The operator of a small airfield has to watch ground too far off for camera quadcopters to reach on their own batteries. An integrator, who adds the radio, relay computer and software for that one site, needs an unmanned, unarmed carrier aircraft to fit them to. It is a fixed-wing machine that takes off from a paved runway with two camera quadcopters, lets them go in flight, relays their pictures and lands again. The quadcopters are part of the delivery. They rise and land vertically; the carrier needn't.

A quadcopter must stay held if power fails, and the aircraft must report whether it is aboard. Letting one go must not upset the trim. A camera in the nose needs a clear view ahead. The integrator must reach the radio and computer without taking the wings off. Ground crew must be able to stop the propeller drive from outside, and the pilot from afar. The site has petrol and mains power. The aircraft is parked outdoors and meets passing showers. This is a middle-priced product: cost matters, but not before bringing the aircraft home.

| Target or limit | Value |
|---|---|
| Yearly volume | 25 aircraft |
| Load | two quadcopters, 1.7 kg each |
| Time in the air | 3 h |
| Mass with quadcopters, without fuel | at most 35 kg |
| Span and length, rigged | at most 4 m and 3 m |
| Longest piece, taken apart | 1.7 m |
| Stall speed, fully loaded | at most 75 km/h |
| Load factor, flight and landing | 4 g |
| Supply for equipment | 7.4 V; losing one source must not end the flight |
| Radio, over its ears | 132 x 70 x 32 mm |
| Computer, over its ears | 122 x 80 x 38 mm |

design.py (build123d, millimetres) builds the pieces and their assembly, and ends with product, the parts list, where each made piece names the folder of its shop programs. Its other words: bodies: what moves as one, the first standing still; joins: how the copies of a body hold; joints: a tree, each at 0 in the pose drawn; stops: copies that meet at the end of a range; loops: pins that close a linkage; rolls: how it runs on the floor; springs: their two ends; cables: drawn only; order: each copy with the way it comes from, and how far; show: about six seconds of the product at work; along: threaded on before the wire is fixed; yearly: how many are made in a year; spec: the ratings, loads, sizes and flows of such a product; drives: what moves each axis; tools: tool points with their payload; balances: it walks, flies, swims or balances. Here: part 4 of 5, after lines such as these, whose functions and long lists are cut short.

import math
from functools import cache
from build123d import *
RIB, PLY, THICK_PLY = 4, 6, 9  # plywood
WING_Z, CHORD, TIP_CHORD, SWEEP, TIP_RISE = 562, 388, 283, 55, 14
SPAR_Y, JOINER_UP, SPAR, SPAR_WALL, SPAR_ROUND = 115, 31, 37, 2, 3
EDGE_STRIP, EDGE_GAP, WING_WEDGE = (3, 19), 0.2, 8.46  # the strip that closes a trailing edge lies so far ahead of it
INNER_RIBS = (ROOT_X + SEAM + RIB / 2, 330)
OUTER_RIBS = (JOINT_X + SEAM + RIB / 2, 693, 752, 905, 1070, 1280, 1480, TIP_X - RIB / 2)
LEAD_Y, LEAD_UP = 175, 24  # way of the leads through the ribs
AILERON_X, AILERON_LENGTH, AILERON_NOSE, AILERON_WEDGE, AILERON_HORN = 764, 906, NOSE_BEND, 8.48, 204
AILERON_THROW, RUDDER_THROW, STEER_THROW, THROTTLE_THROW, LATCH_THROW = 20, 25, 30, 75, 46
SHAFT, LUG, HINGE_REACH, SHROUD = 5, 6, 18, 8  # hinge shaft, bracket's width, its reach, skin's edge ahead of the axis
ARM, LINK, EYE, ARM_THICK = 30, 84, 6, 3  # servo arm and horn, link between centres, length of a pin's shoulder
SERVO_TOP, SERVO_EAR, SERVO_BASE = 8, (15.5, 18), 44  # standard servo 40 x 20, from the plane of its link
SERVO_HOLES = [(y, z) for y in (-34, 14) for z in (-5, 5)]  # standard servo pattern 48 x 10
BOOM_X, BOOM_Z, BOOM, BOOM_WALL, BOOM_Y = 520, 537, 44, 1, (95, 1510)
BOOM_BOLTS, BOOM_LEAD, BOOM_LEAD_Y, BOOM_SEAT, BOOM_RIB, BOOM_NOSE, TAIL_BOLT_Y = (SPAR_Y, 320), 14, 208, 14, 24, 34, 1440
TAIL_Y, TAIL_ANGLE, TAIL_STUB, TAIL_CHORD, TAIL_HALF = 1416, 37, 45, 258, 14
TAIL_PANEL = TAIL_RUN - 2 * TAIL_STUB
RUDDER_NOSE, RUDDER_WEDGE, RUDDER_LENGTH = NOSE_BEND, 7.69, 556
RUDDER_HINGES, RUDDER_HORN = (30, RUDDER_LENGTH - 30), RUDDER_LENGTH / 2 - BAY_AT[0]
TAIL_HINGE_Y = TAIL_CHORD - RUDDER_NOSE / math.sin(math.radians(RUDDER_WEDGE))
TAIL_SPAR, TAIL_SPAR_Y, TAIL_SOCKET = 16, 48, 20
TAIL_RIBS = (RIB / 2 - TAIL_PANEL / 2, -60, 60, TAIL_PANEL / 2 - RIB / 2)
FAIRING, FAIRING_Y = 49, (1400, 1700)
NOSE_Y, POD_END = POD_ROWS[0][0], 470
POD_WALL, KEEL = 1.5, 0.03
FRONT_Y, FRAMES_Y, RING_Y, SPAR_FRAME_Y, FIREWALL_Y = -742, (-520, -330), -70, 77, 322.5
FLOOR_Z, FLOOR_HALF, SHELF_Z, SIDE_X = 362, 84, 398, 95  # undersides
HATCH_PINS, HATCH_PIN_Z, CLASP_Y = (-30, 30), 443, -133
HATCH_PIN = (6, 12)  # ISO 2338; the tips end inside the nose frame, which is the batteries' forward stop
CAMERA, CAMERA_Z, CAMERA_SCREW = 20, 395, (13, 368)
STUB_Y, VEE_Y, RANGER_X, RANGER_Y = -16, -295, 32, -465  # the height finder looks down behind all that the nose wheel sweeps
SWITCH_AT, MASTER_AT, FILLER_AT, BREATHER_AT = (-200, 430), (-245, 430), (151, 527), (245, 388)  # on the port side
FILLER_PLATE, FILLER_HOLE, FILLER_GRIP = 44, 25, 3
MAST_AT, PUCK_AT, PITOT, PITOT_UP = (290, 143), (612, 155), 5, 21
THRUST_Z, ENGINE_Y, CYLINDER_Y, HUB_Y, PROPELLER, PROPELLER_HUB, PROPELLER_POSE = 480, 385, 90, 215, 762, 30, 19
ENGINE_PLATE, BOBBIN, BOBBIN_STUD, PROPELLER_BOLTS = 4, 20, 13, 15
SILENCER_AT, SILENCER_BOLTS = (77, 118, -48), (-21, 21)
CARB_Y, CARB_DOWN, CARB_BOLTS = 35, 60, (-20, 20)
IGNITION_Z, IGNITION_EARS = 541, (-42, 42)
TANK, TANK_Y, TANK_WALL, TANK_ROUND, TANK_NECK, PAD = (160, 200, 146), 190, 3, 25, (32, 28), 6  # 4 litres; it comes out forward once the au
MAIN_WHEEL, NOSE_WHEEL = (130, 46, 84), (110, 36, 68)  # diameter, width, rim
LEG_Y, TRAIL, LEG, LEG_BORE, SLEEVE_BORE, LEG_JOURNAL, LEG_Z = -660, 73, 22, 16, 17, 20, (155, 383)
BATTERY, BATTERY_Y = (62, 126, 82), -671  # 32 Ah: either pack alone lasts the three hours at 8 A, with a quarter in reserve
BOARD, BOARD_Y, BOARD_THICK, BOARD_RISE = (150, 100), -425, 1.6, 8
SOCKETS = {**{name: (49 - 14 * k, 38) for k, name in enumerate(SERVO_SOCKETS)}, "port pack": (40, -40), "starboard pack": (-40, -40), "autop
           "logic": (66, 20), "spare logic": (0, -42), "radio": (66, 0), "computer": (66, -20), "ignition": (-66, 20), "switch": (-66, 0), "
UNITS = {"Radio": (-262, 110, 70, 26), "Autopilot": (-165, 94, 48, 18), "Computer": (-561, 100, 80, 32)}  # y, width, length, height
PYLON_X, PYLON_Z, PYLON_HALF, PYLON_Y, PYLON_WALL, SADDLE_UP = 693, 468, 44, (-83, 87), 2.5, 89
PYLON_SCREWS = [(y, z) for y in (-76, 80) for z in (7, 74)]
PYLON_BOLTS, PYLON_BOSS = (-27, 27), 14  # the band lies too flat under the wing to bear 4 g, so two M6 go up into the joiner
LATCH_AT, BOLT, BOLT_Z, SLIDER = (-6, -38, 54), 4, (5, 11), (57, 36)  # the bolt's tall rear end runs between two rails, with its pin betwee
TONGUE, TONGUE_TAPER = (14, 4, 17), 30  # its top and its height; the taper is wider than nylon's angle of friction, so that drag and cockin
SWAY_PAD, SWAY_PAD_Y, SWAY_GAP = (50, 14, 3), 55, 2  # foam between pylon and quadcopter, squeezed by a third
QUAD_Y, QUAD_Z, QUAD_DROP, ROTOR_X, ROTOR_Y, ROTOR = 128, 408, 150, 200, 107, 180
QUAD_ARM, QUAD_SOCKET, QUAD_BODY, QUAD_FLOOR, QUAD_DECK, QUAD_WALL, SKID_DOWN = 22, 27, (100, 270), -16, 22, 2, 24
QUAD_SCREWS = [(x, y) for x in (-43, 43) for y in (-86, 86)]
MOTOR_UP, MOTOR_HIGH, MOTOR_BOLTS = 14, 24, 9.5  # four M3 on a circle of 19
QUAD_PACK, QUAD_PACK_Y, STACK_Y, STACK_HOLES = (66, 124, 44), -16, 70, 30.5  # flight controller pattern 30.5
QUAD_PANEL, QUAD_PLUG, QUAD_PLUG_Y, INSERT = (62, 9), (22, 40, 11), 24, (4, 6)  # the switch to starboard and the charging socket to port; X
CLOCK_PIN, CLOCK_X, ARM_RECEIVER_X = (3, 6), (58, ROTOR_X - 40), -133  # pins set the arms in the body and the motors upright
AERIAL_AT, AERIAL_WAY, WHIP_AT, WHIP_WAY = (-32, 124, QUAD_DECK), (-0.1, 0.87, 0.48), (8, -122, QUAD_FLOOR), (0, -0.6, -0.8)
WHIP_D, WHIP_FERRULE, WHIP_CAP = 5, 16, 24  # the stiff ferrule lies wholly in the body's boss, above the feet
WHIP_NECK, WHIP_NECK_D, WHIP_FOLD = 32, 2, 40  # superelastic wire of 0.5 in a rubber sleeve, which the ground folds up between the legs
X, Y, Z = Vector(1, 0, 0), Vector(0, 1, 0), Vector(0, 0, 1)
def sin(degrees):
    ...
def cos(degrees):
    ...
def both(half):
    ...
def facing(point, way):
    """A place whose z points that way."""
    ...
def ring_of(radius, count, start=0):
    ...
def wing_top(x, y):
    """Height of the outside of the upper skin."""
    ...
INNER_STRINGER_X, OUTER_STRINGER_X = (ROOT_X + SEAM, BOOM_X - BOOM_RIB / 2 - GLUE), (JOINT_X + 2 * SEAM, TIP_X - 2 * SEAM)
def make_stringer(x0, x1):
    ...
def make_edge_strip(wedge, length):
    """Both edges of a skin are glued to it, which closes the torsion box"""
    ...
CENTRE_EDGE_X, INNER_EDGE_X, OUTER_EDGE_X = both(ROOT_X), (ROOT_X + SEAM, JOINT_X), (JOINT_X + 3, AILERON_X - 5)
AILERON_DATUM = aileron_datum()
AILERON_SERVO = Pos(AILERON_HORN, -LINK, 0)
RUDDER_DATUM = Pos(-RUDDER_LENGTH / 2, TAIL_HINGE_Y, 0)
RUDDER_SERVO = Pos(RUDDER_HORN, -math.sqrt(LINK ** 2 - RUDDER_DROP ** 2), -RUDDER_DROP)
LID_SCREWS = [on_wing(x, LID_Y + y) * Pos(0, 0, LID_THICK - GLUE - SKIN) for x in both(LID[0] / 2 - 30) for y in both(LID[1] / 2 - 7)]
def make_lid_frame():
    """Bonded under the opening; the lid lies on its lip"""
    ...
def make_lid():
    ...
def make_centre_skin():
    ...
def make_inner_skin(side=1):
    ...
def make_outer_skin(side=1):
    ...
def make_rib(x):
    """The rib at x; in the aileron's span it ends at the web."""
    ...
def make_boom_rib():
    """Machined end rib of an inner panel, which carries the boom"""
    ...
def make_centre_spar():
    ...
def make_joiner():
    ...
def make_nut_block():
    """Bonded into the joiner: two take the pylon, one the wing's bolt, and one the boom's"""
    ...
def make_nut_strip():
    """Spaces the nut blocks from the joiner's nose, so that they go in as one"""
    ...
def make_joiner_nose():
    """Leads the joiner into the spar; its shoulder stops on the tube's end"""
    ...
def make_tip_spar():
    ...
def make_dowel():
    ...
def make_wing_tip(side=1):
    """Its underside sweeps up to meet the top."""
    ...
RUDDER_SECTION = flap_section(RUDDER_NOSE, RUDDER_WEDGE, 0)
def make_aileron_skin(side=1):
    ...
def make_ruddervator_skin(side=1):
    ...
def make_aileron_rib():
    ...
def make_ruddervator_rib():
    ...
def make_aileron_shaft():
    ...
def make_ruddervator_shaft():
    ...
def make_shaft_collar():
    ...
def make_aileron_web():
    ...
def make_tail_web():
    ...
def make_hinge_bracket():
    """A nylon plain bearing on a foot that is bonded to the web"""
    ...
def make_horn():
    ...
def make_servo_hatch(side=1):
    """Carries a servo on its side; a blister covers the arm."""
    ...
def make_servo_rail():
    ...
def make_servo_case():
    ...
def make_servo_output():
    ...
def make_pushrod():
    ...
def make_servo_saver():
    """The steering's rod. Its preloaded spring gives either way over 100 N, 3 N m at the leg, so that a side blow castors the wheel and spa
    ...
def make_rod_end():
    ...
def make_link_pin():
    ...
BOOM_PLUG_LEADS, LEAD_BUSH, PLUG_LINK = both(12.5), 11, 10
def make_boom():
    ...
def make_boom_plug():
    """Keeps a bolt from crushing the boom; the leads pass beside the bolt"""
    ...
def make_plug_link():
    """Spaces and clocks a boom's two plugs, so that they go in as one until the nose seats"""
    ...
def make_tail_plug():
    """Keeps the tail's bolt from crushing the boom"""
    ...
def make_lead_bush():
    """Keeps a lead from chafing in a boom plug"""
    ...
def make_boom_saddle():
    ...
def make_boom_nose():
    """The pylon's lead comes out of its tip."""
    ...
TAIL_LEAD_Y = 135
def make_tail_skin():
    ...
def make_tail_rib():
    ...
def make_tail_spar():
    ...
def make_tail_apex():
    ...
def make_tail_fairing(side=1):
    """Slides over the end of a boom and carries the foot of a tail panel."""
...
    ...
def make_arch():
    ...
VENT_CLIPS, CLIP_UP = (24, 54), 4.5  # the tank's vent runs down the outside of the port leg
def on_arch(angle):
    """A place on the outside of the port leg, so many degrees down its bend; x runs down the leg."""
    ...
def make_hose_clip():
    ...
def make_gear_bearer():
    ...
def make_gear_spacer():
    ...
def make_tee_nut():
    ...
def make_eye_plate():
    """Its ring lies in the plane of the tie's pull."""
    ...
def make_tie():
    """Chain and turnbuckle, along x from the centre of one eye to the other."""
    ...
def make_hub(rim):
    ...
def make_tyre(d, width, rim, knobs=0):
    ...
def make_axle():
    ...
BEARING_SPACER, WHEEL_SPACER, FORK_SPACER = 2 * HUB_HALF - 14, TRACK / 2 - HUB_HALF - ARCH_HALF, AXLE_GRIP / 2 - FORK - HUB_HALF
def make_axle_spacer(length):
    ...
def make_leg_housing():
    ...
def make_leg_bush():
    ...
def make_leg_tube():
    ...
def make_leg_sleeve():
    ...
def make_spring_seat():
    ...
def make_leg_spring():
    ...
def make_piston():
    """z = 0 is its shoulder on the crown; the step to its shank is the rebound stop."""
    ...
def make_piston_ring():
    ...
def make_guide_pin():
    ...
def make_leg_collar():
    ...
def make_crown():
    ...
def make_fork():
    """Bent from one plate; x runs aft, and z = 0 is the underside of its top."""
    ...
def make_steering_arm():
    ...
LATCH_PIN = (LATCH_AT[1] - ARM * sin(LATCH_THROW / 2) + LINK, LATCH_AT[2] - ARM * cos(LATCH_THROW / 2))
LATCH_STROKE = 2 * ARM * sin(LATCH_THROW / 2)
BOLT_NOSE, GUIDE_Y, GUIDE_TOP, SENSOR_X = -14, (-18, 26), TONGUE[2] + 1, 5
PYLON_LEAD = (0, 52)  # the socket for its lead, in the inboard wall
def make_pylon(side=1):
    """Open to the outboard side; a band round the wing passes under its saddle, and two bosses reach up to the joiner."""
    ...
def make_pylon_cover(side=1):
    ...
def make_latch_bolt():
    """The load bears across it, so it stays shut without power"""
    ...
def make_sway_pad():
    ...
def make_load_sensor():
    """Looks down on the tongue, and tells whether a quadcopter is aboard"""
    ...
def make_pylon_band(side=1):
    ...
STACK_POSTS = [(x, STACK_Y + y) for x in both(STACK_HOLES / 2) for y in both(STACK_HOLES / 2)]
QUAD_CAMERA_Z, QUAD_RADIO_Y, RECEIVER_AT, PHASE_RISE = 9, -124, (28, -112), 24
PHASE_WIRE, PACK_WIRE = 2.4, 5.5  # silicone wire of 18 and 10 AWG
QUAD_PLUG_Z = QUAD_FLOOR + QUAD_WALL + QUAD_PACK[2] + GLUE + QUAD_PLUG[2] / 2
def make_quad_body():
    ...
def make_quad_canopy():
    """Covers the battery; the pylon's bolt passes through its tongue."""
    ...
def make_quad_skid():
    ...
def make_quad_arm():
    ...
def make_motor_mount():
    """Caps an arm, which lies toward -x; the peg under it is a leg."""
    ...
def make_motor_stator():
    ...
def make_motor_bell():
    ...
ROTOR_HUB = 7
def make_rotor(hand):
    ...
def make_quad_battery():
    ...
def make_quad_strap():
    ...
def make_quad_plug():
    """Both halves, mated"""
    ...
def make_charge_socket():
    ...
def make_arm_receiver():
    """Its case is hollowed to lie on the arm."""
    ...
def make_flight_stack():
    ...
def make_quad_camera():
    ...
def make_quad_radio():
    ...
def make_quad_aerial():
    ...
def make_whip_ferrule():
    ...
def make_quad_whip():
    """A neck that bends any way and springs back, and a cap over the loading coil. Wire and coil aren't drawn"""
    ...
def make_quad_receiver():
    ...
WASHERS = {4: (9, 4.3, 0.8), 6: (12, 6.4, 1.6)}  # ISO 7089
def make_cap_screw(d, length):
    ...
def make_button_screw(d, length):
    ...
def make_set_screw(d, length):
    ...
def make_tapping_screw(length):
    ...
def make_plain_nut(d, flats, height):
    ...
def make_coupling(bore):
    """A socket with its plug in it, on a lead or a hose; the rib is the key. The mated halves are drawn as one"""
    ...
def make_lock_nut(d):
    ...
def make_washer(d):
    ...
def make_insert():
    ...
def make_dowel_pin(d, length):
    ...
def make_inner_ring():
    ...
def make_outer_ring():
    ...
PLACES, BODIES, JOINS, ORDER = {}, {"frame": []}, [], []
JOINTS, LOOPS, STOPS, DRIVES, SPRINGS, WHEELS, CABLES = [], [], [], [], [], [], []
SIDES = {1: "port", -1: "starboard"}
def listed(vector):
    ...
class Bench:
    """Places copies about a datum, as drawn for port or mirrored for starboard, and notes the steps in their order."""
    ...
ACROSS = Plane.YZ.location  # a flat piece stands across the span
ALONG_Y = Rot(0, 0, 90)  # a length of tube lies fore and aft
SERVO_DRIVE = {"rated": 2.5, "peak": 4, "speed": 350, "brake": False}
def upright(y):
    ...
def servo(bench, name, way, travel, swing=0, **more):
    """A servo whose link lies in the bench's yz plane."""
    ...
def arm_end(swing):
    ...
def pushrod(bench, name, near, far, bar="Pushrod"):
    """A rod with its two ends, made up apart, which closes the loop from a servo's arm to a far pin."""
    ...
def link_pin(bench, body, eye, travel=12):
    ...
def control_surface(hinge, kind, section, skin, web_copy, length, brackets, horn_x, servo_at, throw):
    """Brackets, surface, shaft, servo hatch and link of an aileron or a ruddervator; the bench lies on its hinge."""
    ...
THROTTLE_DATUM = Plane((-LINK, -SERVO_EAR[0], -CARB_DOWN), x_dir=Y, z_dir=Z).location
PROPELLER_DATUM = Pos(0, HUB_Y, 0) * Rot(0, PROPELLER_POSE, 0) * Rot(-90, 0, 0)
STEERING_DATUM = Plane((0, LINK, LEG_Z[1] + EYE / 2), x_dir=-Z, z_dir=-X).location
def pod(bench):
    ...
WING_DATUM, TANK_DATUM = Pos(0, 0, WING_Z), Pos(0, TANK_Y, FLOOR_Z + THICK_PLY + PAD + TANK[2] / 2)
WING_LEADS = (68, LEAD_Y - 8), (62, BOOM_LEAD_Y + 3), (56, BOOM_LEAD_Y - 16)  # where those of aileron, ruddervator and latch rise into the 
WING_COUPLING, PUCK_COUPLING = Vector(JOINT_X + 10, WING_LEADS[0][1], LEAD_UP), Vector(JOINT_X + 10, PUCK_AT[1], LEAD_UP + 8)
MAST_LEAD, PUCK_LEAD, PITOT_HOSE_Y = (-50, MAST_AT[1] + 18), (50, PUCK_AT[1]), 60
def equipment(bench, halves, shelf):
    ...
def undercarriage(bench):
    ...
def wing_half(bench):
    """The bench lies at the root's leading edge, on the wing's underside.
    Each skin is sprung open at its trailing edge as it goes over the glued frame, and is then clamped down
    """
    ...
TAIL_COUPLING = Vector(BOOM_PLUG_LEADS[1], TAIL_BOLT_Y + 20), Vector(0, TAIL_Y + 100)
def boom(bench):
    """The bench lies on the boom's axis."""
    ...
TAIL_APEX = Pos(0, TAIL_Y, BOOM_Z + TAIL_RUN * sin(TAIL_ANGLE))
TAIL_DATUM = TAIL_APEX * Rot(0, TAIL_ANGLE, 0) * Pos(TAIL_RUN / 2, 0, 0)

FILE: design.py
def tail(bench):
    whole = bench.aside()
    apex = whole.put("Tail apex", TAIL_APEX)
    for side in SIDES:
        half = whole.at(TAIL_DATUM, side=side)
        panel = half.aside()
        spar = panel.put("Tail spar", Pos(0, TAIL_SPAR_Y, 0))
        ribs = [panel.put("Tail rib", Pos(x, 0, 0) * ACROSS, X, TAIL_PANEL / 2 - x + 30, across="z", glue=[spar]) for x in TAIL_RIBS]
        web_copy = panel.put("Tail web", Pos(0, TAIL_HINGE_Y - HINGE_REACH - RIB / 2, 0) * upright(0), Y, 20, glue=ribs)
        skin = panel.put("Tail skin", Location(), X, TAIL_PANEL + 30, glue=[*ribs, web_copy])  # sprung open as it goes on, then clamped
        control_surface(panel.at(RUDDER_DATUM), "Ruddervator", RUDDER_SECTION, skin, web_copy, RUDDER_LENGTH, RUDDER_HINGES, RUDDER_HORN, RUDDER_SERVO, RUDDER_THROW)
        half.fit(panel, f"{half.hand} tail panel", X, 40)
        JOINS.extend([[spar, apex, "glue"], [ribs[0], apex, "glue"]])
        whole.at(side=side).put(f"Tail fairing {half.hand}", Pos(BOOM_X, TAIL_Y, BOOM_Z), (cos(TAIL_ANGLE), 0, -sin(TAIL_ANGLE)), 40, glue=[spar, ribs[-1]])
    bench.fit(whole, "tail", Y, 130)
    for side in SIDES:
        end = bench.at(Pos(BOOM_X, TAIL_BOLT_Y, BOOM_Z), side=side)
        for piece, way, travel in (("Screw M4x60", -Z, 65), ("Lock nut M4", Z, 10)):
            end.screws("Washer M4", [way * (FAIRING / 2 + 1)], way, 10)
            end.screws(piece, [way * (FAIRING / 2 + 1 + WASHERS[4][2])], way, travel)


def quadcopter(bench, name):
    """The bench lies in the middle of the plane of its arms."""
    quad = bench.aside(body=name)
    body, pin_z = quad.put("Quad body"), -QUAD_ARM / 2 - 2.5
    quad.screws("Insert M3", [(x, y, QUAD_DECK) for x, y in QUAD_SCREWS], Z, 15, join=(body, "press"))
    for piece, way in (("Quad switch", -X), ("Charging socket", X)):
        wall = quad.at(facing(way * QUAD_BODY[0] / 2 + Vector(0, *QUAD_PANEL), way))
        wall.screws(piece, [(0, 0, 0)], Z)
        wall.screws("Panel nut", [(0, 0, -QUAD_WALL)], -Z, 24)
    for y in both(ROTOR_Y):
        arm = quad.put("Quad arm", Pos(0, y, 0), X, 260, glue=[body])
        quad.put("Clocking pin", Pos(CLOCK_X[0], y, pin_z), -Z, 15, glue=[body])
        if y < 0:
            quad.put("Arm receiver", Pos(ARM_RECEIVER_X, y, 0), -Y, 20, glue=[arm])
        for end in both(1):
            rotor = f"{name} {'front' if y < 0 else 'rear'} {SIDES[end]} rotor"
            motor = quad.at(Pos(end * ROTOR_X, y, 0) * Rot(0, 0, 90 - 90 * end))
            mount = motor.put("Motor mount", Location(), X, 30, glue=[arm])
            motor.put("Clocking pin", Pos(CLOCK_X[1] - ROTOR_X, 0, pin_z), -Z, 15, glue=[mount])
            by = [motor.put("Motor stator", Pos(0, 0, MOTOR_UP), Z, 20), motor.put("Motor bell", Pos(0, 0, MOTOR_UP), body=rotor, together=True)]
            motor.screws("Screw M3x10", [(x, y, MOTOR_UP - 6) for x, y in ring_of(MOTOR_BOLTS, 4, 45)], -Z, 60)
            blade, sense = ("Left-hand rotor", -Z) if end * y > 0 else ("Right-hand rotor", Z)  # each turns the way that lifts
            motor.put(blade, Pos(0, 0, MOTOR_UP + MOTOR_HIGH) * Rot(0, 0, 15 * end), Z, 20, body=rotor)
            motor.screws("Lock nut M5", [(0, 0, MOTOR_UP + MOTOR_HIGH + ROTOR_HUB)], Z, 10, body=rotor)
            motor.hinge(rotor, (0, 0, MOTOR_UP), sense)
            DRIVES.append({"joint": rotor, "by": by, "rated": 0.15, "peak": 0.25, "speed": 108000, "brake": False})
    quad.put("Flight stack", Pos(0, STACK_Y, QUAD_FLOOR + 10))
    quad.screws("Tapping screw", [(x, y, QUAD_FLOOR + 11.6) for x, y in STACK_POSTS], Z)
    pack = quad.put("Quad battery", Pos(0, QUAD_PACK_Y, QUAD_FLOOR + QUAD_WALL))
    band = quad.put("Quad strap", Pos(0, QUAD_PACK_Y, QUAD_FLOOR + QUAD_WALL) * ALONG_Y, in_place="threaded", join=(pack, "tie"))
    JOINS.append([band, body, "tie"])
    quad.put("Quad plug", Pos(0, QUAD_PLUG_Y, QUAD_PLUG_Z), Z, 20, glue=[pack])  # on a strip of tape
    quad.put("Quad camera", facing((0, -QUAD_BODY[1] / 2, QUAD_CAMERA_Z), -Y), -Y, 20, glue=[body])
    quad.put("Quad radio", Pos(QUAD_BODY[0] / 2 + 13, -QUAD_BODY[1] / 2 + 6.4, 4), X, 30, glue=[body])
    boss = quad.at(facing(Vector(WHIP_AT) + Z * 4, WHIP_WAY))
    boss.put("Whip ferrule", Location(), Z, 20, glue=[body])
    whip = boss.put("Quad whip", Pos(0, 0, WHIP_FERRULE), body=f"{name} whip", together=True)
    boss.hinge(f"{name} whip", (0, 0, WHIP_FERRULE), -X, range=[0, WHIP_FOLD], flexes=whip)
    canopy = quad.put("Quad canopy")
    quad.screws("Button screw", [(x, y, QUAD_DECK + 2.5) for x, y in QUAD_SCREWS], Z, 15)
    quad.put("Quad aerial", facing(Vector(AERIAL_AT) + Z * 11 + Vector(AERIAL_WAY) * 4, AERIAL_WAY), AERIAL_WAY, 20, glue=[canopy])
    quad.put("Quad receiver", Pos(*RECEIVER_AT, QUAD_DECK + 2.5), Z, 20, glue=[canopy])
    quad.put("Quad skid", Pos(0, 0, -SKID_DOWN - 1), -Z, 20)
    quad.screws("Tapping screw", [(x, y, -SKID_DOWN - 2) for x, y in QUAD_SCREWS], -Z, 15)
    bench.fit(quad, name, -Z, 60)
    return canopy


def pylon(bench, outer_skin):
    """The bench lies at the pylon's foot, over the middle of the quadcopter."""
    hand = bench.hand
    latch, quad = f"{hand} latch", f"{hand} quadcopter"
    housing = bench.put(f"Pylon {hand}", Location(), -Z, 30)
    for piece, z in (("Washer M6", SADDLE_UP), ("Screw M6x30", SADDLE_UP - WASHERS[6][2])):
        bench.screws(piece, [(x, SPAR_Y - QUAD_Y, z) for x in PYLON_BOLTS], -Z, 32)
    pads = [bench.put("Sway pad", Pos(0, y, -SWAY_PAD[2] / 2), -Z, 10, glue=[housing]) for y in both(SWAY_PAD_Y)]
    band = bench.put(f"Pylon band {hand}", in_place="threaded", join=(housing, "tie"))
    JOINS.append([band, outer_skin, "tie"])
    canopy = quadcopter(Bench(datum=Pos(bench.side * PYLON_X, QUAD_Y, QUAD_Z)), quad)
    works = bench.at(Pos(*LATCH_AT))
    swing, far = -LATCH_THROW / 2, Vector(0, *LATCH_PIN) - Vector(0, *LATCH_AT[1:])
    linkage = pushrod(works, latch, arm_end(swing), far)
    bolt = linkage.put("Latch bolt", Pos(-Vector(LATCH_AT)) * ACROSS, X, 20, across="z", body=latch)
    link_pin(linkage, latch, far)
    works.fit(linkage, f"{latch} link", path=[(0, LATCH_STROKE - 1, 0), (25, 0, 0), (0, -8, 0), (55, 0, 0)])
    DRIVES.append({"joint": f"{latch} arm", "by": servo(works, latch, X, 80, swing, range=[0, LATCH_THROW]), **SERVO_DRIVE})
    works.screws("Tapping screw", [(SERVO_EAR[1], y, z) for y, z in SERVO_HOLES], X, 50)
    link_pin(works, f"{latch} arm", arm_end(swing), 55)
    bench.put("Load sensor", Pos(SENSOR_X, 0, GUIDE_TOP + 3), path=[(0, 0, 6), (50, 0, 0)], glue=[housing])
    bench.put("Line plug", facing((10 - PYLON_HALF, *PYLON_LEAD), -X), -X, 20, glue=[housing])
    bench.put(f"Pylon cover {hand}", Location(), X, 50)
    bench.screws("Tapping screw", [(PYLON_HALF, y, z) for y, z in PYLON_SCREWS], X)
    bench.slide(latch, (0, 0, sum(BOLT_Z) / 2), Y, range=[0, round(LATCH_STROKE, 2)])
    bench.slide(quad, (0, 0, TONGUE[2] / 2), -Z, range=[0, QUAD_DROP], comes_out=True, after={f"{latch} arm": LATCH_THROW}, holds_by=[canopy, bolt])
    STOPS.append({"joint": quad, "at": 0, "between": [canopy, pads[0]]})


def hatch(bench):
    """It comes off forward and up when its two clips are opened; the clips are drawn shut, and hatch and clips have no joints"""
    lid = bench.aside()
    dome = lid.put("Hatch", HATCH_DATUM)
    front = lid.put("Hatch former", upright(HATCH_FRONT_Y), -Z, glue=[dome])
    lid.put("Hatch bow", upright(HATCH_BOW_Y), -Z, 150, glue=[dome])
    keepers = []
    for side in SIDES:
        half = lid.at(side=side)
        keeper = half.at(KEEPER_AT)
        keepers += [keeper.put("Hatch keeper", Location(), Z, 20)]
        keeper.screws("Button screw", [(0, 0, 1.5)], Z, 15)
        keeper.screws("Lock nut M3", [(0, 0, -POD_WALL - 0.15)], -Z, 15)
        half.put("Hatch rail", HATCH_DATUM * Pos(0, 0, PLY / 2), -Z, 20, across="z", glue=[dome])
        half.put("Hatch pin", facing((HATCH_PINS[1], HATCH_FRONT_Y - PLY / 2, HATCH_PIN_Z), Y), Y, 20, glue=[front])
    bench.fit(lid, "hatch", path=[(0, -16, 0), (0, 0, 150)])
    for side, keeper in zip(SIDES, keepers):
        clasp = bench.at(CLASP_AT, side=side)
        clasp.put("Hatch clasp", Location(), Plane(CLAW_AT).z_dir, 20, join=(keeper, "clamp"))
        clasp.screws("Tapping screw", [(0, y, 1.5) for y in CLASP_HOLES], Z, 15)


def aircraft(bench):
    halves, shelf = pod(bench)
    equipment(bench, halves, shelf)
    undercarriage(bench)
    engine = bench.at(Pos(0, ENGINE_Y, THRUST_Z))
    for side in SIDES:
        can = engine.at(Pos(*SILENCER_AT), side=side)
        can.put("Silencer", Location(), -Z, 20)
        can.screws("Screw M5x70", [(x, 0, -SILENCER_DEEP) for x in SILENCER_BOLTS], -Z, 75)
    hub = engine.at(PROPELLER_DATUM, "propeller")
    hub.put("Propeller", Location(), Z, 40)
    hub.put("Propeller washer", Pos(0, 0, PROPELLER_HUB), Z, 20)
    hub.screws("Screw M5x45", [(x, y, PROPELLER_HUB + WASHER_PLATE[1]) for x, y in ring_of(PROPELLER_BOLTS, 6)], Z, 50)
    for side in SIDES:
        wing_half(bench.at(WING_DATUM, side=side))
        boom(bench.at(Pos(BOOM_X, 0, BOOM_Z), side=side))
    tail(bench)
    for side in SIDES:
        pylon(bench.at(Pos(PYLON_X, QUAD_Y, PYLON_Z), side=side), f"Outer skin {SIDES[side]}-1")
    bench.put("Wing lid", WING_DATUM, Z, 20)
    for place in LID_SCREWS:
        bench.at(WING_DATUM * place).screws("Tapping screw", [(0, 0, 0)], Z, 15)
    hatch(bench)


aircraft(Bench())



def lead(bench, d, colour, *corners):
    """A cable along straight runs, bent at each corner on a radius of 3.3 diameters."""
    points = [Vector(corner) for corner in corners]
    ways = [(b - a).normalized() for a, b in zip(points, points[1:])]
    through = [(points[0], ways[0])]
    for corner, before, after in zip(points[1:], ways, ways[1:]):
        tangent = 3.3 * d * math.tan(math.radians(before.get_angle(after) / 2))
        through += [(corner - before * tangent, before), (corner + after * tangent, after)] if tangent > 0.01 else [(corner, after)]
    through += [(points[-1], ways[-1])]
    CABLES.append({"d": d, "finish": f"{colour} rubber", "through": [[bench.body, bench.point(point), bench.way(way)] for point, way in through]})


def at(place, *point):
    return (place * Pos(*point)).position


DECK_Z = FLOOR_Z + PLY
PLUG_TOP = DECK_Z + BOARD_RISE + BOARD_THICK
LEAD_Z, OVER_TANK, LOOM_Z = WING_Z + LEAD_UP, 534, 432


def socket(name, height, across=0):
    """From a plug on the power board straight up."""
    x, y = SOCKETS[name]
    return [(x + across, BOARD_Y + y, PLUG_TOP), (x + across, BOARD_Y + y, height)]


def port_of(name, x, height, end=-1):
    """Down into the front or the rear face of a unit."""
    y, _, length, _ = UNITS[name]
    face = y + end * length / 2
    return [(x, face + end * 16, height), (x, face + end * 16, DECK_Z + 11), (x, face, DECK_Z + 11)]


def into_wing(x, y, z=LEAD_Z):
    """Aft through the frames, over the tank and up into the centre wing."""
    return [(x, RING_Y + 25, LOOM_Z), (x, 45, OVER_TANK), (x, y, OVER_TANK), (x, y, z)]


def wing_leads(bench):
    bay = WING_DATUM * AILERON_DATUM * AILERON_SERVO
    start = socket("port aileron", LOOM_Z)
    lead(bench, 3.5, "black", *start, *into_wing(*WING_LEADS[0]), WING_COUPLING + Z * WING_Z, WING_COUPLING + Vector(28, 0, WING_Z),
         (OUTER_RIBS[3], LEAD_Y - 8, LEAD_Z), at(bay, 0, -46, 4), at(bay, 38, -46, 4), at(bay, 38, -30, 4))
    beside, bay = BOOM_X + BOOM_PLUG_LEADS[1], TAIL_DATUM * RUDDER_DATUM * RUDDER_SERVO
    lead(bench, 3.5, "black", *socket("port ruddervator", LOOM_Z), *into_wing(*WING_LEADS[1]), (BOOM_X, BOOM_LEAD_Y + 3, LEAD_Z), (BOOM_X, BOOM_LEAD_Y + 3, BOOM_Z),
         (beside, BOOM_BOLTS[1] - 40, BOOM_Z), *(point + Vector(BOOM_X, 0, BOOM_Z) for point in TAIL_COUPLING), (BOOM_X, TAIL_Y + TAIL_LEAD_Y, BOOM_Z),
         at(TAIL_DATUM, 110, TAIL_LEAD_Y, 0), at(bay, SERVO_BASE + 12, 0, 5), at(bay, SERVO_BASE, 0, 5))
    housing, tip = Pos(PYLON_X, QUAD_Y, PYLON_Z), BOOM_Y[0] - BOOM_NOSE
    inside = at(housing, 14 - PYLON_HALF, *PYLON_LEAD)
    lead(bench, 3.5, "black", *socket("port latch", LOOM_Z), *into_wing(*WING_LEADS[2]), (BOOM_X, BOOM_LEAD_Y - 3, LEAD_Z), (BOOM_X, BOOM_LEAD_Y - 3, BOOM_Z),
         (beside, BOOM_BOLTS[0] + 30, BOOM_Z), (beside, BOOM_BOLTS[0] - 14, BOOM_Z), (BOOM_X, tip + 12, BOOM_Z), (BOOM_X, tip - 22, BOOM_Z), (BOOM_X - 22, tip - 50, BOOM_Z + 12),
         (BOOM_X + 30, tip - 72, BOOM_Z + 14), (BOOM_X + 85, tip - 25, BOOM_Z + 12), (BOOM_X + 85, inside.Y, inside.Z), inside)
    y, z = PYLON_LEAD
    lead(bench, 2.5, "black", inside, at(housing, 18, y, z), at(housing, 18, LATCH_AT[1] + 10, z))
    lead(bench, 1.5, "black", inside, at(housing, -20, y, z), at(housing, SENSOR_X, 20, z - 8), at(housing, SENSOR_X, 20, GUIDE_TOP + 8), at(housing, SENSOR_X, 10, GUIDE_TOP + 8))
    rear, over = BATTERY_Y + BATTERY[1] / 2, SHELF_Z + 60
    for across, colour in zip(both(3.6), ("black", "red")[::bench.side]):
        x = SOCKETS["port pack"][0] + across
        lead(bench, 4.5, colour, (x, rear, over), *socket("port pack", over, across)[::-1])
    foot = Vector(VEE_FOOT, VEE_Y, VEE_Z + 4)
    way_x, way_y = FLOOR_WAYS[0]
    lead(bench, 2, "black", foot + VEE_WAY * 2, foot - VEE_WAY * 13, (foot.X - 13 * VEE_WAY.X, VEE_Y, 334), (way_x + 4, way_y, 350), (way_x + 4, way_y, DECK_Z + 11),
         (way_x + 4, UNITS["Radio"][0] - UNITS["Radio"][2] / 2, DECK_Z + 11))


def pod_leads(bench):
    lead(bench, 5, "grey", *socket("autopilot", LOOM_Z + 8), (0, -250, LOOM_Z + 8), (20, -208, 420), (20, -208, DECK_Z + 11), (20, -189, DECK_Z + 11))
    lead(bench, 4, "black", *socket("logic", 420), *port_of("Autopilot", 40, 420))
    lead(bench, 4, "black", *socket("radio", 412), *port_of("Radio", 46, 412))
    lead(bench, 4, "black", *socket("spare logic", 428), (28, -430, 428), *port_of("Autopilot", 28, 428))
    back, up = UNITS["Computer"][0] + UNITS["Computer"][2] / 2, SHELF_Z + PLY + 11
    lead(bench, 4, "black", *socket("computer", up), (44, back + 25, up), (44, back, up))
    lead(bench, 3, "grey", *port_of("Radio", -10, 400, 1)[::-1][:2], *port_of("Autopilot", -10, 400)[2:])
    lead(bench, 3, "grey", (-20, back, up), (-20, back + 25, up), (-20, BOARD_Y - 30, 436), *port_of("Autopilot", -20, 436))
    for name, place, high in (("switch", SWITCH_PLACE, 456), ("master", MASTER_PLACE, 466)):
        inside = at(place, 0, 0, -22)
        for across, colour in zip(both(1.25), ("red", "white")):
            lead(bench, 2, colour, *socket(name, high - 10 + across, across), (-10, -340, high + across), (inside.X - 16, inside.Y + 2 * across, high), at(place, -2 * across, 0, -38), at(place, -2 * across, 0, -22))
    under, (way_x, way_y) = at(Pos(0, LEG_Y, 0) * STEERING_DATUM, SERVO_BASE - 4, -24, -10), FLOOR_WAYS[1]
    lead(bench, 3.5, "black", under, (way_x, way_y, under.Z), (way_x, way_y, DECK_Z + 9), (14, -500, DECK_Z + 9), (14, -485, 405), *socket("steering", 405)[::-1])
    lead(bench, 2.5, "black", (0, NOSE_Y + 42, CAMERA_Z), (0, NOSE_Y + 52, CAMERA_Z), (-14, FRONT_Y - 10, 383), (-14, FRONT_Y + 14, 383), (-45, LEG_Y - 30, 377),
         (-45, back + 25, 377), (-45, back + 25, up), (-45, back, up))
    way_x, way_y = FLOOR_WAYS[0]
    lead(bench, 2.5, "black", (RANGER_X, RANGER_Y, RANGER_Z), (RANGER_X, RANGER_Y, 343), (way_x, way_y - 3, 343), (way_x, way_y - 3, 412), *port_of("Autopilot", 4, 412))
    stub = at(STUB_AT, 0, 0, -6)
    lead(bench, 2.5, "black", stub, stub - Z * 50, (0, -100, 470), *port_of("Autopilot", 14, 430, 1))
    x, y = PUCK_AT
    lead(bench, 3.5, "black", (x, y, WING_Z + wing_top(x, y)), (x, y, LEAD_Z + 8), *into_wing(*PUCK_LEAD, LEAD_Z + 8)[::-1], *port_of("Autopilot", 36, LOOM_Z, 1))
    x, y = MAST_AT
    foot = Vector(-x, y, WING_Z + wing_top(0, y))
    lead(bench, 2.5, "black", foot + MAST_WAY * (MAST_LONG - 15), foot + Z * 0.5, (-x, y, LEAD_Z + 12), (-x + 25, MAST_LEAD[1], LEAD_Z + 8), *into_wing(*MAST_LEAD, LEAD_Z + 8)[::-1],
         *port_of("Radio", -40, LOOM_Z, 1))
    hose_z = WING_Z + PITOT_UP
    lead(bench, 3, "white", (-BOOM_X, 26, hose_z), (-BOOM_X, 40, hose_z), (-INNER_RIBS[1] - 30, PITOT_HOSE_Y, hose_z), (-110, PITOT_HOSE_Y, hose_z), (-44, 88, hose_z), (-44, 88, OVER_TANK - 6), (-44, 45, OVER_TANK - 6),
         (-40, RING_Y + 25, LOOM_Z), *port_of("Autopilot", -30, LOOM_Z, 1))


def engine_leads(bench):
    aft, (way_x, way_z) = FIREWALL_Y + THICK_PLY / 2, FIREWALL_WAYS[0]
    base = at(Pos(0, ENGINE_Y, THRUST_Z) * THROTTLE_DATUM, SERVO_BASE, 5, 0)
    to_firewall = [(-76, RING_Y + 25, LOOM_Z), (-70, 45, OVER_TANK - 8), (-70, 260, OVER_TANK - 8)]
    lead(bench, 4, "black", *socket("ignition", LOOM_Z), *to_firewall, (way_x, aft - 25, way_z + 3), (way_x, aft + 22, way_z + 3), (-35, aft + 22, way_z + 3))
    lead(bench, 3.5, "black", *socket("throttle", LOOM_Z + 16), *[Vector(point) + Z * 6 for point in to_firewall], (way_x, aft - 25, way_z - 3), (way_x, aft + 16, way_z - 3),
         (base.X, aft + 16, THRUST_Z + 30), (base.X, aft + 16, base.Z + 26), base + Vector(0, 12, 26), base + Y * 12, base)
    lead(bench, 2.5, "black", (0, aft + 38, IGNITION_Z), (0, ENGINE_Y + HUB_Y - 40, IGNITION_Z), (0, ENGINE_Y + HUB_Y - 40, THRUST_Z + 24.5))
    for side in SIDES:
        outlet = Vector(0, ENGINE_Y - 20, THRUST_Z) + PLUG_AT + PLUG_WAY * 26
        lead(bench.at(side=side), 6, "black", (24, aft + 38, IGNITION_Z - 6), (24, aft + 54, IGNITION_Z - 6), (66, aft + 70, IGNITION_Z - 12), outlet - Y * 40, outlet)
    top, (way_x, way_z) = at(TANK_DATUM, *TANK_NECK, TANK[2] / 2 + 12), FIREWALL_WAYS[1]
    feed, fill, vent = (top + Vector(x, y) for x, y in BUNG_NIPPLES)
    behind, nipple = TANK_Y + TANK[1] / 2 + 6, Vector(34, ENGINE_Y + CARB_Y, THRUST_Z - CARB_DOWN)
    lead(bench, 5, "yellow", feed, feed + Z * 20, (feed.X, behind, feed.Z + 20), (way_x, behind, way_z), (way_x, aft + 25, way_z), nipple + Vector(24, -30, -12), nipple + X * 24, nipple)
    y, wall, leg = BREATHER_AT[0], BREATHER_PLACE, [at(on_arch(angle), 0, 0, CLIP_UP) for angle in range(VENT_CLIPS[0] - 6, VENT_CLIPS[1] + 7, 6)]
    lead(bench, 5, "black", vent, vent + Z * 20, (86, y, vent.Z + 20), (86, y, 500), (SIDE_X + 7, y, 450), at(wall, 0, 0, -19), at(wall, 0, 0, 22), at(on_arch(10), 0, 0, 16), *leg,
         at(on_arch(VENT_CLIPS[1] + 12), 0, 22, CLIP_UP + 2))
    valve = at(FILLER_PLACE, 0, 0, FILLER_GRIP - 24)
    lead(bench, 5, "yellow", fill, fill + Z * 20, fill + Vector(0, -35, 20), (fill.X, *FILLER_AT), (valve.X - 30, *FILLER_AT), valve)


def quad_leads(bench):
    rear, gap, post = QUAD_PACK_Y + QUAD_PACK[1] / 2, QUAD_PACK[0] / 2 + 2.8, QUAD_SCREWS[-1][1]
    over, (panel_y, panel_z), wall = QUAD_DECK - 3.5, QUAD_PANEL, QUAD_BODY[0] / 2

    def forward(side, z):
        """From the stack along the battery, inside the corner post, and up over the front arm."""
        return [(side * 11, STACK_Y - 10, z), (side * 22, STACK_Y - 10, z), (side * gap, rear + 4, z), (side * gap, -post, z), (side * (gap - 6), -post - 6, 14 + z / 2)]

    for x, colour in zip(both(QUAD_PLUG[0] / 4), ("red", "black")):
        lead(bench, PACK_WIRE, colour, (x, QUAD_PACK_Y - 54, QUAD_PLUG_Z - QUAD_PLUG[2] / 2), (x, QUAD_PACK_Y - 34, QUAD_PLUG_Z), (x, STACK_Y, QUAD_PLUG_Z), (x, STACK_Y, QUAD_FLOOR + 26))
    for z, colour in zip(both(2), ("red", "white")):
        lead(bench, 1.2, colour, (-18, rear, panel_z + z), (-18, panel_y, panel_z + z), (22 - wall, panel_y, panel_z + z))
    lead(bench, 4, "black", (16, rear, panel_z), (16, panel_y, panel_z), (wall - 18, panel_y, panel_z))
    for side in SIDES:
        near, out, slant = 3, ROTOR_X - PHASE_RISE, Vector(0.7, 0.7, -0.7)
        # Each corner of the middle wire, and the way in which its neighbours lie beside it.
        to_front = [((11, STACK_Y, 1), Y), ((22, STACK_Y, 1), Y), ((41, STACK_Y, -8), X + Y), ((41, -32, -8), X), ((gap, 18 - post, 10), -Z), ((gap, 2 - post, 10), -Z), ((near, -post, over), slant)]
        to_rear = [((near, STACK_Y + 14, z), X) for z in (QUAD_FLOOR + 26, over + 1.2)]
        for y, start in ((-ROTOR_Y, to_front), (ROTOR_Y, to_rear)):
            route = [*start, ((near, y, over), slant), ((near, y, 0), slant), ((out - 40, y, 0), Y), ((out, y, 0), Y), ((out, y, MOTOR_UP + 3.5), Y), ((ROTOR_X - 15.5, y, MOTOR_UP + 3.5), Y)]
            for phase in (-1, 0, 1):
                points = (Vector(point) + beside * phase * PHASE_WIRE for point, beside in route)
                lead(bench, PHASE_WIRE, "black", *((side * x, y, z) for x, y, z in points))
    front = -QUAD_BODY[1] / 2
    lead(bench, 1.5, "black", *forward(-1, 3), (-18, -ROTOR_Y - 12, 15), (0, front + 10, QUAD_CAMERA_Z), (0, front + 4, QUAD_CAMERA_Z))
    lead(bench, 1.5, "black", *forward(-1, 0), (-30, -ROTOR_Y - 9, 14), (-34, QUAD_RADIO_Y, 4), (ARM_RECEIVER_X + 18, QUAD_RADIO_Y, 4))
    lead(bench, 1.5, "black", *forward(1, 3), (*RECEIVER_AT, 15), (*RECEIVER_AT, QUAD_DECK))
    lead(bench, 1.5, "black", *forward(1, 0), (gap, 10 - ROTOR_Y, 16), (gap, QUAD_RADIO_Y, 16), (wall, QUAD_RADIO_Y, 16))
    whip = Vector(WHIP_AT) + Z * 4
    lead(bench, 1.2, "black", whip, whip - Vector(WHIP_WAY) * 5, (30, QUAD_RADIO_Y, -6), (gap, QUAD_RADIO_Y, 13), (wall, QUAD_RADIO_Y, 13))
    foot = Vector(AERIAL_AT) + Z * 11
    lead(bench, 1.5, "black", foot + Vector(AERIAL_WAY) * 4, foot, Vector(AERIAL_AT) - Z * 6, (-20, STACK_Y + 10, 16), (-11, STACK_Y + 10, 8))


def harness(bench):
    pod_leads(bench)
    engine_leads(bench)
    for side, hand in SIDES.items():
        wing_leads(bench.at(side=side))
        quad_leads(bench.at(Pos(side * PYLON_X, QUAD_Y, QUAD_Z), f"{hand} quadcopter"))


harness(Bench())


def copies(name, piece):
    return [place * piece for place in PLACES[name]]


if __name__ == "__main__":
    assembly = Compound(children=[
        *copies("Pod half port", make_pod_half(1)),  # Pod half port
        *copies("Pod half starboard", make_pod_half(-1)),  # Pod half starboard
        *copies("Hatch", make_hatch()),  # Hatch
        *copies("Nose frame", make_nose_frame()),  # Nose frame
        *copies("Shelf frame", make_bay_frame(FRAMES_Y[0])),  # Shelf frame
        *copies("Middle frame", make_bay_frame(FRAMES_Y[1])),  # Middle frame
        *copies("Ring frame", make_ring_frame()),  # Ring frame
        *copies("Spar frame", make_spar_frame()),  # Spar frame
        *copies("Firewall", make_firewall()),  # Firewall
        *copies("Side plate", make_side_plate()),  # Side plate
        *copies("Gear plate", make_gear_plate()),  # Gear plate
        *copies("Floor", make_floor()),  # Floor
        *copies("Leg bearer", make_leg_bearer()),  # Leg bearer
        *copies("Battery shelf", make_battery_shelf()),  # Battery shelf
        *copies("Sill", make_sill()),  # Sill
        *copies("Hatch rail", make_hatch_rail()),  # Hatch rail
        *copies("Hatch former", make_hatch_former()),  # Hatch former
        *copies("Hatch bow", make_hatch_bow()),  # Hatch bow
        *copies("Root rib", make_rib(INNER_RIBS[0])),  # Root rib
        *copies("Wing rib 1", make_rib(OUTER_RIBS[0])),  # Wing rib 1
        *copies("Wing rib 2", make_rib(OUTER_RIBS[1])),  # Wing rib 2
        *copies("Wing rib 3", make_rib(OUTER_RIBS[2])),  # Wing rib 3
        *copies("Wing rib 4", make_rib(OUTER_RIBS[3])),  # Wing rib 4
        *copies("Wing rib 5", make_rib(OUTER_RIBS[4])),  # Wing rib 5
        *copies("Wing rib 6", make_rib(OUTER_RIBS[5])),  # Wing rib 6
        *copies("Wing rib 7", make_rib(OUTER_RIBS[6])),  # Wing rib 7
        *copies("Wing rib 8", make_rib(OUTER_RIBS[7])),  # Wing rib 8
        *copies("Aileron web", make_aileron_web()),  # Aileron web
        *copies("Tail web", make_tail_web()),  # Tail web
        *copies("Tail rib", make_tail_rib()),  # Tail rib
        *copies("Aileron rib", make_aileron_rib()),  # Aileron rib
        *copies("Ruddervator rib", make_ruddervator_rib()),  # Ruddervator rib
        *copies("Servo rail", make_servo_rail()),  # Servo rail
        *copies("Clasp pad", make_clasp_pad()),  # Clasp pad
        *copies("Nut strip", make_nut_strip()),  # Nut strip
        *copies("Centre skin", make_centre_skin()),  # Centre skin
        *copies("Tail skin", make_tail_skin()),  # Tail skin
        *copies("Inner skin port", make_inner_skin(1)),  # Inner skin port
        *copies("Outer skin port", make_outer_skin(1)),  # Outer skin port
        *copies("Aileron skin port", make_aileron_skin(1)),  # Aileron skin port
        *copies("Ruddervator skin port", make_ruddervator_skin(1)),  # Ruddervator skin port
        *copies("Wing tip port", make_wing_tip(1)),  # Wing tip port
        *copies("Servo hatch port", make_servo_hatch(1)),  # Servo hatch port
        *copies("Tail fairing port", make_tail_fairing(1)),  # Tail fairing port
        *copies("Pylon port", make_pylon(1)),  # Pylon port
        *copies("Pylon cover port", make_pylon_cover(1)),  # Pylon cover port
        *copies("Inner skin starboard", make_inner_skin(-1)),  # Inner skin starboard

        *copies("Outer skin starboard", make_outer_skin(-1)),  # Outer skin starboard
        *copies("Aileron skin starboard", make_aileron_skin(-1)),  # Aileron skin starboard
        *copies("Ruddervator skin starboard", make_ruddervator_skin(-1)),  # Ruddervator skin starboard
        *copies("Wing tip starboard", make_wing_tip(-1)),  # Wing tip starboard
        *copies("Servo hatch starboard", make_servo_hatch(-1)),  # Servo hatch starboard
        *copies("Tail fairing starboard", make_tail_fairing(-1)),  # Tail fairing starboard
        *copies("Pylon starboard", make_pylon(-1)),  # Pylon starboard
        *copies("Pylon cover starboard", make_pylon_cover(-1)),  # Pylon cover starboard
        *copies("Tail apex", make_tail_apex()),  # Tail apex
        *copies("Boom saddle", make_boom_saddle()),  # Boom saddle
        *copies("Hinge bracket", make_hinge_bracket()),  # Hinge bracket
        *copies("Boom nose", make_boom_nose()),  # Boom nose
        *copies("Camera bracket", make_camera_bracket()),  # Camera bracket
        *copies("Vee base", make_vee_base()),  # Vee base
        *copies("Steering mount", make_steering_mount()),  # Steering mount
        *copies("Lid frame", make_lid_frame()),  # Lid frame
        *copies("Tail plug", make_tail_plug()),  # Tail plug
        *copies("Joiner nose", make_joiner_nose()),  # Joiner nose
        *copies("Quad body", make_quad_body()),  # Quad body
        *copies("Quad canopy", make_quad_canopy()),  # Quad canopy
        *copies("Motor mount", make_motor_mount()),  # Motor mount
        *copies("Wing lid", make_lid()),  # Wing lid
        *copies("Filler plate", make_filler_plate()),  # Filler plate
        *copies("Root fairing port", make_root_fairing(1)),  # Root fairing port
        *copies("Root fairing starboard", make_root_fairing(-1)),  # Root fairing starboard
        *copies("Height finder pad", make_ranger_pad()),  # Height finder pad
        *copies("Antenna mast", make_antenna_mast()),  # Antenna mast
        *copies("Centre spar", make_centre_spar()),  # Centre spar
        *copies("Joiner", make_joiner()),  # Joiner
        *copies("Dowel", make_dowel()),  # Dowel
        *copies("Tail spar", make_tail_spar()),  # Tail spar
        *copies("Aileron shaft", make_aileron_shaft()),  # Aileron shaft
        *copies("Ruddervator shaft", make_ruddervator_shaft()),  # Ruddervator shaft
        *copies("Shaft collar", make_shaft_collar()),  # Shaft collar
        *copies("Boom rib", make_boom_rib()),  # Boom rib
        *copies("Nut block", make_nut_block()),  # Nut block
        *copies("Boom plug", make_boom_plug()),  # Boom plug
        *copies("Plug link", make_plug_link()),  # Plug link
        *copies("Engine standoff", make_standoff()),  # Engine standoff
        *copies("Gear spacer", make_gear_spacer()),  # Gear spacer
        *copies("Gear bearer", make_gear_bearer()),  # Gear bearer
        *copies("Leg housing", make_leg_housing()),  # Leg housing
        *copies("Leg plate", make_leg_plate()),  # Leg plate
        *copies("Spring seat", make_spring_seat()),  # Spring seat
        *copies("Board spacer", make_board_spacer()),  # Board spacer
        *copies("Leg tube", make_leg_tube()),  # Leg tube
        *copies("Leg collar", make_leg_collar()),  # Leg collar
        *copies("Crown", make_crown()),  # Crown
        *copies("Steering arm", make_steering_arm()),  # Steering arm
        *copies("Propeller washer", make_propeller_washer()),  # Propeller washer
        *copies("Engine plate", make_engine_plate()),  # Engine plate
        *copies("Fork", make_fork()),  # Fork
        *copies("Boom", make_boom()),  # Boom
        *copies("Arch", make_arch()),  # Arch
        *copies("Quad arm", make_quad_arm()),  # Quad arm
        *copies("Horn", make_horn()),  # Horn
        *copies("Quad skid", make_quad_skid()),  # Quad skid
        *copies("Bearing spacer", make_axle_spacer(BEARING_SPACER)),  # Bearing spacer
        *copies("Wheel spacer", make_axle_spacer(WHEEL_SPACER)),  # Wheel spacer
        *copies("Fork spacer", make_axle_spacer(FORK_SPACER)),  # Fork spacer
        *copies("Axle", make_axle()),  # Axle
        *copies("Piston", make_piston()),  # Piston
        *copies("Guide pin", make_guide_pin()),  # Guide pin
        *copies("Latch bolt", make_latch_bolt()),  # Latch bolt
        *copies("Pushrod", make_pushrod()),  # Pushrod
        *copies("Leg bush", make_leg_bush()),  # Leg bush
        *copies("Piston ring", make_piston_ring()),  # Piston ring
        *copies("Leg sleeve", make_leg_sleeve()),  # Leg sleeve
        *copies("Leg spring", make_leg_spring()),  # Leg spring
        *copies("Tip spar", make_tip_spar()),  # Tip spar
        *copies("Inner stringer", make_stringer(*INNER_STRINGER_X)),  # Inner stringer
        *copies("Outer stringer", make_stringer(*OUTER_STRINGER_X)),  # Outer stringer
        *copies("Centre edge strip", make_edge_strip(WING_WEDGE, CENTRE_EDGE_X[1] - CENTRE_EDGE_X[0])),  # Centre edge strip
        *copies("Inner edge strip", make_edge_strip(WING_WEDGE, INNER_EDGE_X[1] - INNER_EDGE_X[0])),  # Inner edge strip
        *copies("Outer edge strip", make_edge_strip(WING_WEDGE, OUTER_EDGE_X[1] - OUTER_EDGE_X[0])),  # Outer edge strip
        *copies("Aileron edge strip", make_edge_strip(AILERON_WEDGE, AILERON_LENGTH)),  # Aileron edge strip
        *copies("Ruddervator edge strip", make_edge_strip(RUDDER_WEDGE, RUDDER_LENGTH)),  # Ruddervator edge strip
        *copies("Fuel tank", make_tank()),  # Fuel tank
        *copies("Tank pad", make_tank_pad()),  # Tank pad
        *copies("Sway pad", make_sway_pad()),  # Sway pad
        *copies("Power board", make_power_board()),  # Power board
        *copies("Engine", make_engine()),  # Engine
        *copies("Crankshaft", make_crankshaft()),  # Crankshaft
        *copies("Carburettor", make_carburettor()),  # Carburettor
        *copies("Throttle shaft", make_throttle_shaft()),  # Throttle shaft
        *copies("Silencer", make_silencer()),  # Silencer
        *copies("Plug cap", make_plug_cap()),  # Plug cap
        *copies("Ignition", make_ignition()),  # Ignition
        *copies("Engine bobbin", make_bobbin()),  # Engine bobbin
        *copies("Propeller", make_propeller()),  # Propeller
        *copies("Grommet", make_grommet()),  # Grommet
        *copies("Vent grommet", make_vent_grommet()),  # Vent grommet
        *copies("Hose clip", make_hose_clip()),  # Hose clip
        *copies("Lead bush", make_lead_bush()),  # Lead bush
        *copies("Tank bung", make_bung()),  # Tank bung
        *copies("Servo case", make_servo_case()),  # Servo case
        *copies("Servo output", make_servo_output()),  # Servo output
        *copies("Rod end", make_rod_end()),  # Rod end
        *copies("Servo saver", make_servo_saver()),  # Servo saver
        *copies("Link pin", make_link_pin()),  # Link pin
        *copies("Main hub", make_hub(MAIN_WHEEL[2])),  # Main hub
        *copies("Main tyre", make_tyre(*MAIN_WHEEL)),  # Main tyre
        *copies("Nose hub", make_hub(NOSE_WHEEL[2])),  # Nose hub
        *copies("Nose tyre", make_tyre(*NOSE_WHEEL, 20)),  # Nose tyre
        *copies("Cross tie", make_tie()),  # Cross tie
        *copies("Eye plate", make_eye_plate()),  # Eye plate
        *copies("Tee nut", make_tee_nut()),  # Tee nut
        *copies("Hatch clasp", make_clasp()),  # Hatch clasp
        *copies("Hatch keeper", make_keeper()),  # Hatch keeper
        *copies("Battery", make_battery()),  # Battery
        *copies("Autopilot", make_unit("Autopilot")),  # Autopilot
        *copies("Radio", make_unit("Radio")),  # Radio
        *copies("Computer", make_unit("Computer")),  # Computer
        *copies("Nose camera", make_camera()),  # Nose camera
        *copies("Height finder", make_ranger()),  # Height finder
        *copies("Stub antenna", make_stub_antenna()),  # Stub antenna
        *copies("Whip antenna", make_whip()),  # Whip antenna
        *copies("Mast antenna", make_mast_antenna()),  # Mast antenna
        *copies("Satellite receiver", make_puck()),  # Satellite receiver
        *copies("Pitot tube", make_pitot()),  # Pitot tube
        *copies("Ignition switch", make_switch()),  # Ignition switch
        *copies("Master switch", make_switch()),  # Master switch
        *copies("Fuel filler", make_filler()),  # Fuel filler
        *copies("Line plug", make_coupling(3.5)),  # Line plug
        *copies("Coaxial coupling", make_coupling(2.5)),  # Coaxial coupling
        *copies("Hose coupling", make_coupling(3)),  # Hose coupling
        *copies("Load sensor", make_load_sensor()),  # Load sensor
        *copies("Pylon band port", make_pylon_band(1)),  # Pylon band port
        *copies("Pylon band starboard", make_pylon_band(-1)),  # Pylon band starboard
        *copies("Tank strap", make_tank_strap()),  # Tank strap
        *copies("Battery strap", make_battery_strap()),  # Battery strap
        *copies("Quad strap", make_quad_strap()),  # Quad strap
        *copies("Keel tape", make_keel_tape()),  # Keel tape
        *copies("Motor stator", make_motor_stator()),  # Motor stator
        *copies("Motor bell", make_motor_bell()),  # Motor bell
        *copies("Right-hand rotor", make_rotor(1)),  # Right-hand rotor
        *copies("Left-hand rotor", make_rotor(-1)),  # Left-hand rotor
        *copies("Quad battery", make_quad_battery()),  # Quad battery
        *copies("Quad plug", make_quad_plug()),  # Quad plug
        *copies("Quad switch", make_switch()),  # Quad switch
        *copies("Charging socket", make_charge_socket()),  # Charging socket
        *copies("Flight stack", make_flight_stack()),  # Flight stack
        *copies("Quad camera", make_quad_camera()),  # Quad camera
        *copies("Quad radio", make_quad_radio()),  # Quad radio
        *copies("Quad aerial", make_quad_aerial()),  # Quad aerial
        *copies("Whip ferrule", make_whip_ferrule()),  # Whip ferrule
        *copies("Quad whip", make_quad_whip()),  # Quad whip
        *copies("Quad receiver", make_quad_receiver()),  # Quad receiver
        *copies("Arm receiver", make_arm_receiver()),  # Arm receiver
        *copies("Screw M3x6", make_cap_screw(3, 6)),  # Screw M3x6
        *copies("Screw M3x10", make_cap_screw(3, 10)),  # Screw M3x10
        *copies("Screw M4x8", make_cap_screw(4, 8)),  # Screw M4x8
        *copies("Screw M4x60", make_cap_screw(4, 60)),  # Screw M4x60
        *copies("Screw M5x12", make_cap_screw(5, 12)),  # Screw M5x12
        *copies("Screw M5x20", make_cap_screw(5, 20)),  # Screw M5x20
        *copies("Screw M5x45", make_cap_screw(5, 45)),  # Screw M5x45
        *copies("Screw M5x70", make_cap_screw(5, 70)),  # Screw M5x70
        *copies("Screw M6x12", make_cap_screw(6, 12)),  # Screw M6x12
        *copies("Screw M6x20", make_cap_screw(6, 20)),  # Screw M6x20
        *copies("Screw M6x30", make_cap_screw(6, 30)),  # Screw M6x30
        *copies("Screw M6x50", make_cap_screw(6, 50)),  # Screw M6x50
        *copies("Screw M6x65", make_cap_screw(6, 65)),  # Screw M6x65
        *copies("Lock nut M3", make_lock_nut(3)),  # Lock nut M3
        *copies("Lock nut M4", make_lock_nut(4)),  # Lock nut M4
        *copies("Lock nut M5", make_lock_nut(5)),  # Lock nut M5
        *copies("Lock nut M6", make_lock_nut(6)),  # Lock nut M6
        *copies("Lock nut M8", make_lock_nut(8)),  # Lock nut M8
        *copies("Washer M4", make_washer(4)),  # Washer M4
        *copies("Washer M6", make_washer(6)),  # Washer M6
        *copies("Jam nut", make_plain_nut(3, 5.5, 2.4)),  # Jam nut
        *copies("Insert M3", make_insert()),  # Insert M3
        *copies("Panel nut", make_plain_nut(12, 18, 6)),  # Panel nut
        *copies("Button screw", make_button_screw(3, 8)),  # Button screw
        *copies("Button screw M5", make_button_screw(5, 16)),  # Button screw M5
        *copies("Set screw M3", make_set_screw(3, 4)),  # Set screw M3
        *copies("Set screw M4", make_set_screw(4, 4)),  # Set screw M4
        *copies("Tapping screw", make_tapping_screw(9.5)),  # Tapping screw
        *copies("Long tapping screw", make_tapping_screw(16)),  # Long tapping screw
        *copies("Seat pin", make_dowel_pin(3, LEG_JOURNAL)),  # Seat pin
        *copies("Clocking pin", make_dowel_pin(*CLOCK_PIN)),  # Clocking pin
        *copies("Hatch pin", make_dowel_pin(*HATCH_PIN)),  # Hatch pin
        *copies("Bearing inner ring", make_inner_ring()),  # Bearing inner ring
        *copies("Bearing outer ring", make_outer_ring()),  # Bearing outer ring
    ])

SHELL, SHEET = ("PC", "#9a9ca6 paint"), ("plywood", "#9a9ca6 paint")
GREY_NYLON, BLACK_NYLON, WHITE_NYLON = ("PA12", "#9a9ca6 paint"), ("PA12", "black plastic"), ("PA12", "white plastic")
ALLOY, BENT_ALLOY = ("aluminium 6061-T6", "aluminium"), ("aluminium 5052-H32", "aluminium")
PAINTED_ALLOY, BLACK_ALLOY, SPRING_ALLOY = ("aluminium 6061-T6", "#9a9ca6 paint"), ("aluminium 6061-T6", "black anodised"), ("aluminium 7075-T6", "black anodised")
STAINLESS, TOUGH_STEEL, SPRING_STEEL = ("stainless steel 304", "stainless steel"), ("alloy steel 42CrMo4", "nickel"), ("spring steel", "steel")
ACETAL, BRONZE = ("acetal (POM)", "white plastic"), ("phosphor bronze", "bronze")
PLYWOOD, SPRUCE, POLYTHENE, FOAM, LAMINATE = ("plywood", "plywood"), ("spruce", "spruce"), ("HDPE", "white plastic"), ("foam", "black foam"), ("FR4", "green")
ENGINE, CARBURETTOR = "petrol motor, two-stroke flat twin 120 cc 8 kW", "diaphragm carburettor with air filter"
SERVO, MOTOR = "standard servo 7.4 V 4 Nm 3 A, brushless, steel gears, with arm", "outrunner motor 2807 1300 KV 22.2 V 35 A"
STRAP, SWITCH = "cinch strap, webbing 25 mm", "sealed toggle switch 28 V 5 A"
QUAD_WHIP = "flexible whip antenna 900 MHz, short, superelastic nickel-titanium wire 0.5"
PITCHES = {3: 0.5, 4: 0.7, 5: 0.8, 6: 1, 8: 1.25, 12: 0.75}


def thread(d, start, way, length, male=False):
    return {"male": male, "d": d, "pitch": PITCHES[d], "from": listed(start), "to": listed(Vector(start) + way * length)}


def made(name, stuff):
    return {name: {"folder": name.lower().replace(" ", "_"), "material": stuff[0], "finish": stuff[1]}}


def unit(what, finish, material, grams, threads=()):
    return {"bought": what, "finish": finish, "material": material, "grams": grams, **({"threads": threads} if threads else {})}


ARM_THREAD = [thread(3, (EYE / 2, 0, -ARM), X, ARM_THICK)]
PANEL_THREAD = [thread(12, (0, 0, 0), -Z, 12, True)]
ROTORS = [joint["name"] for joint in JOINTS if joint["name"].endswith("rotor")]

product = {
    "name": "Carrier aircraft with two quadcopters",
    "yearly": 25,
    "pieces": {
        **made("Pod half port", SHELL),
        **made("Pod half starboard", SHELL),
        **made("Hatch", SHELL),
        **made("Nose frame", PLYWOOD),
        **made("Shelf frame", PLYWOOD),
        **made("Middle frame", PLYWOOD),
        **made("Ring frame", PLYWOOD),
        **made("Spar frame", PLYWOOD),
        **made("Firewall", PLYWOOD),
        **made("Side plate", PLYWOOD),
        **made("Gear plate", PLYWOOD),
        **made("Floor", PLYWOOD),
        **made("Leg bearer", PLYWOOD),
        **made("Battery shelf", PLYWOOD),
        **made("Sill", PLYWOOD),
        **made("Hatch rail", PLYWOOD),
        **made("Hatch former", PLYWOOD),
        **made("Hatch bow", PLYWOOD),
        **made("Root rib", PLYWOOD),
        **made("Wing rib 1", PLYWOOD),
        **made("Wing rib 2", PLYWOOD),
        **made("Wing rib 3", PLYWOOD),
        **made("Wing rib 4", PLYWOOD),
        **made("Wing rib 5", PLYWOOD),
        **made("Wing rib 6", PLYWOOD),
        **made("Wing rib 7", PLYWOOD),
        **made("Wing rib 8", PLYWOOD),
        **made("Aileron web", PLYWOOD),
        **made("Tail web", PLYWOOD),
        **made("Tail rib", PLYWOOD),
        **made("Aileron rib", PLYWOOD),
        **made("Ruddervator rib", PLYWOOD),
        **made("Servo rail", PLYWOOD),
        **made("Clasp pad", PLYWOOD),
        **made("Nut strip", PLYWOOD),
        **made("Centre skin", SHEET),
        **made("Tail skin", SHEET),
        **made("Inner skin port", SHEET),
        **made("Outer skin port", SHEET),
        **made("Aileron skin port", SHEET),
        **made("Ruddervator skin port", SHEET),
        **made("Wing tip port", GREY_NYLON),
        **made("Servo hatch port", GREY_NYLON),
        **made("Tail fairing port", GREY_NYLON),
        **made("Pylon port", BLACK_NYLON),
        **made("Pylon cover port", BLACK_NYLON),
        **made("Inner skin starboard", SHEET),
        **made("Outer skin starboard", SHEET),
        **made("Aileron skin starboard", SHEET),
        **made("Ruddervator skin starboard", SHEET),
        **made("Wing tip starboard", GREY_NYLON),
        **made("Servo hatch starboard", GREY_NYLON),
        **made("Tail fairing starboard", GREY_NYLON),
        **made("Pylon starboard", BLACK_NYLON),
        **made("Pylon cover starboard", BLACK_NYLON),
        **made("Tail apex", GREY_NYLON),
        **made("Boom saddle", GREY_NYLON),
        **made("Hinge bracket", BLACK_NYLON),
        **made("Boom nose", BLACK_NYLON),
        **made("Camera bracket", BLACK_NYLON),
        **made("Vee base", BLACK_NYLON),
        **made("Steering mount", BLACK_NYLON),
        **made("Lid frame", BLACK_NYLON),
        **made("Tail plug", BLACK_NYLON),
        **made("Joiner nose", BLACK_NYLON),
        **made("Quad body", BLACK_NYLON),
        **made("Quad canopy", BLACK_NYLON),
        **made("Motor mount", BLACK_NYLON),
        **made("Wing lid", GREY_NYLON),
        **made("Filler plate", GREY_NYLON),
        **made("Root fairing port", GREY_NYLON),
        **made("Root fairing starboard", GREY_NYLON),
        **made("Height finder pad", BLACK_NYLON),
        **made("Antenna mast", WHITE_NYLON),
        **made("Centre spar", ALLOY),
        **made("Joiner", ALLOY),
        **made("Dowel", ALLOY),
        **made("Tail spar", ALLOY),
        **made("Aileron shaft", ALLOY),
        **made("Ruddervator shaft", ALLOY),
        **made("Shaft collar", ALLOY),
        **made("Boom rib", ALLOY),
        **made("Nut block", ALLOY),
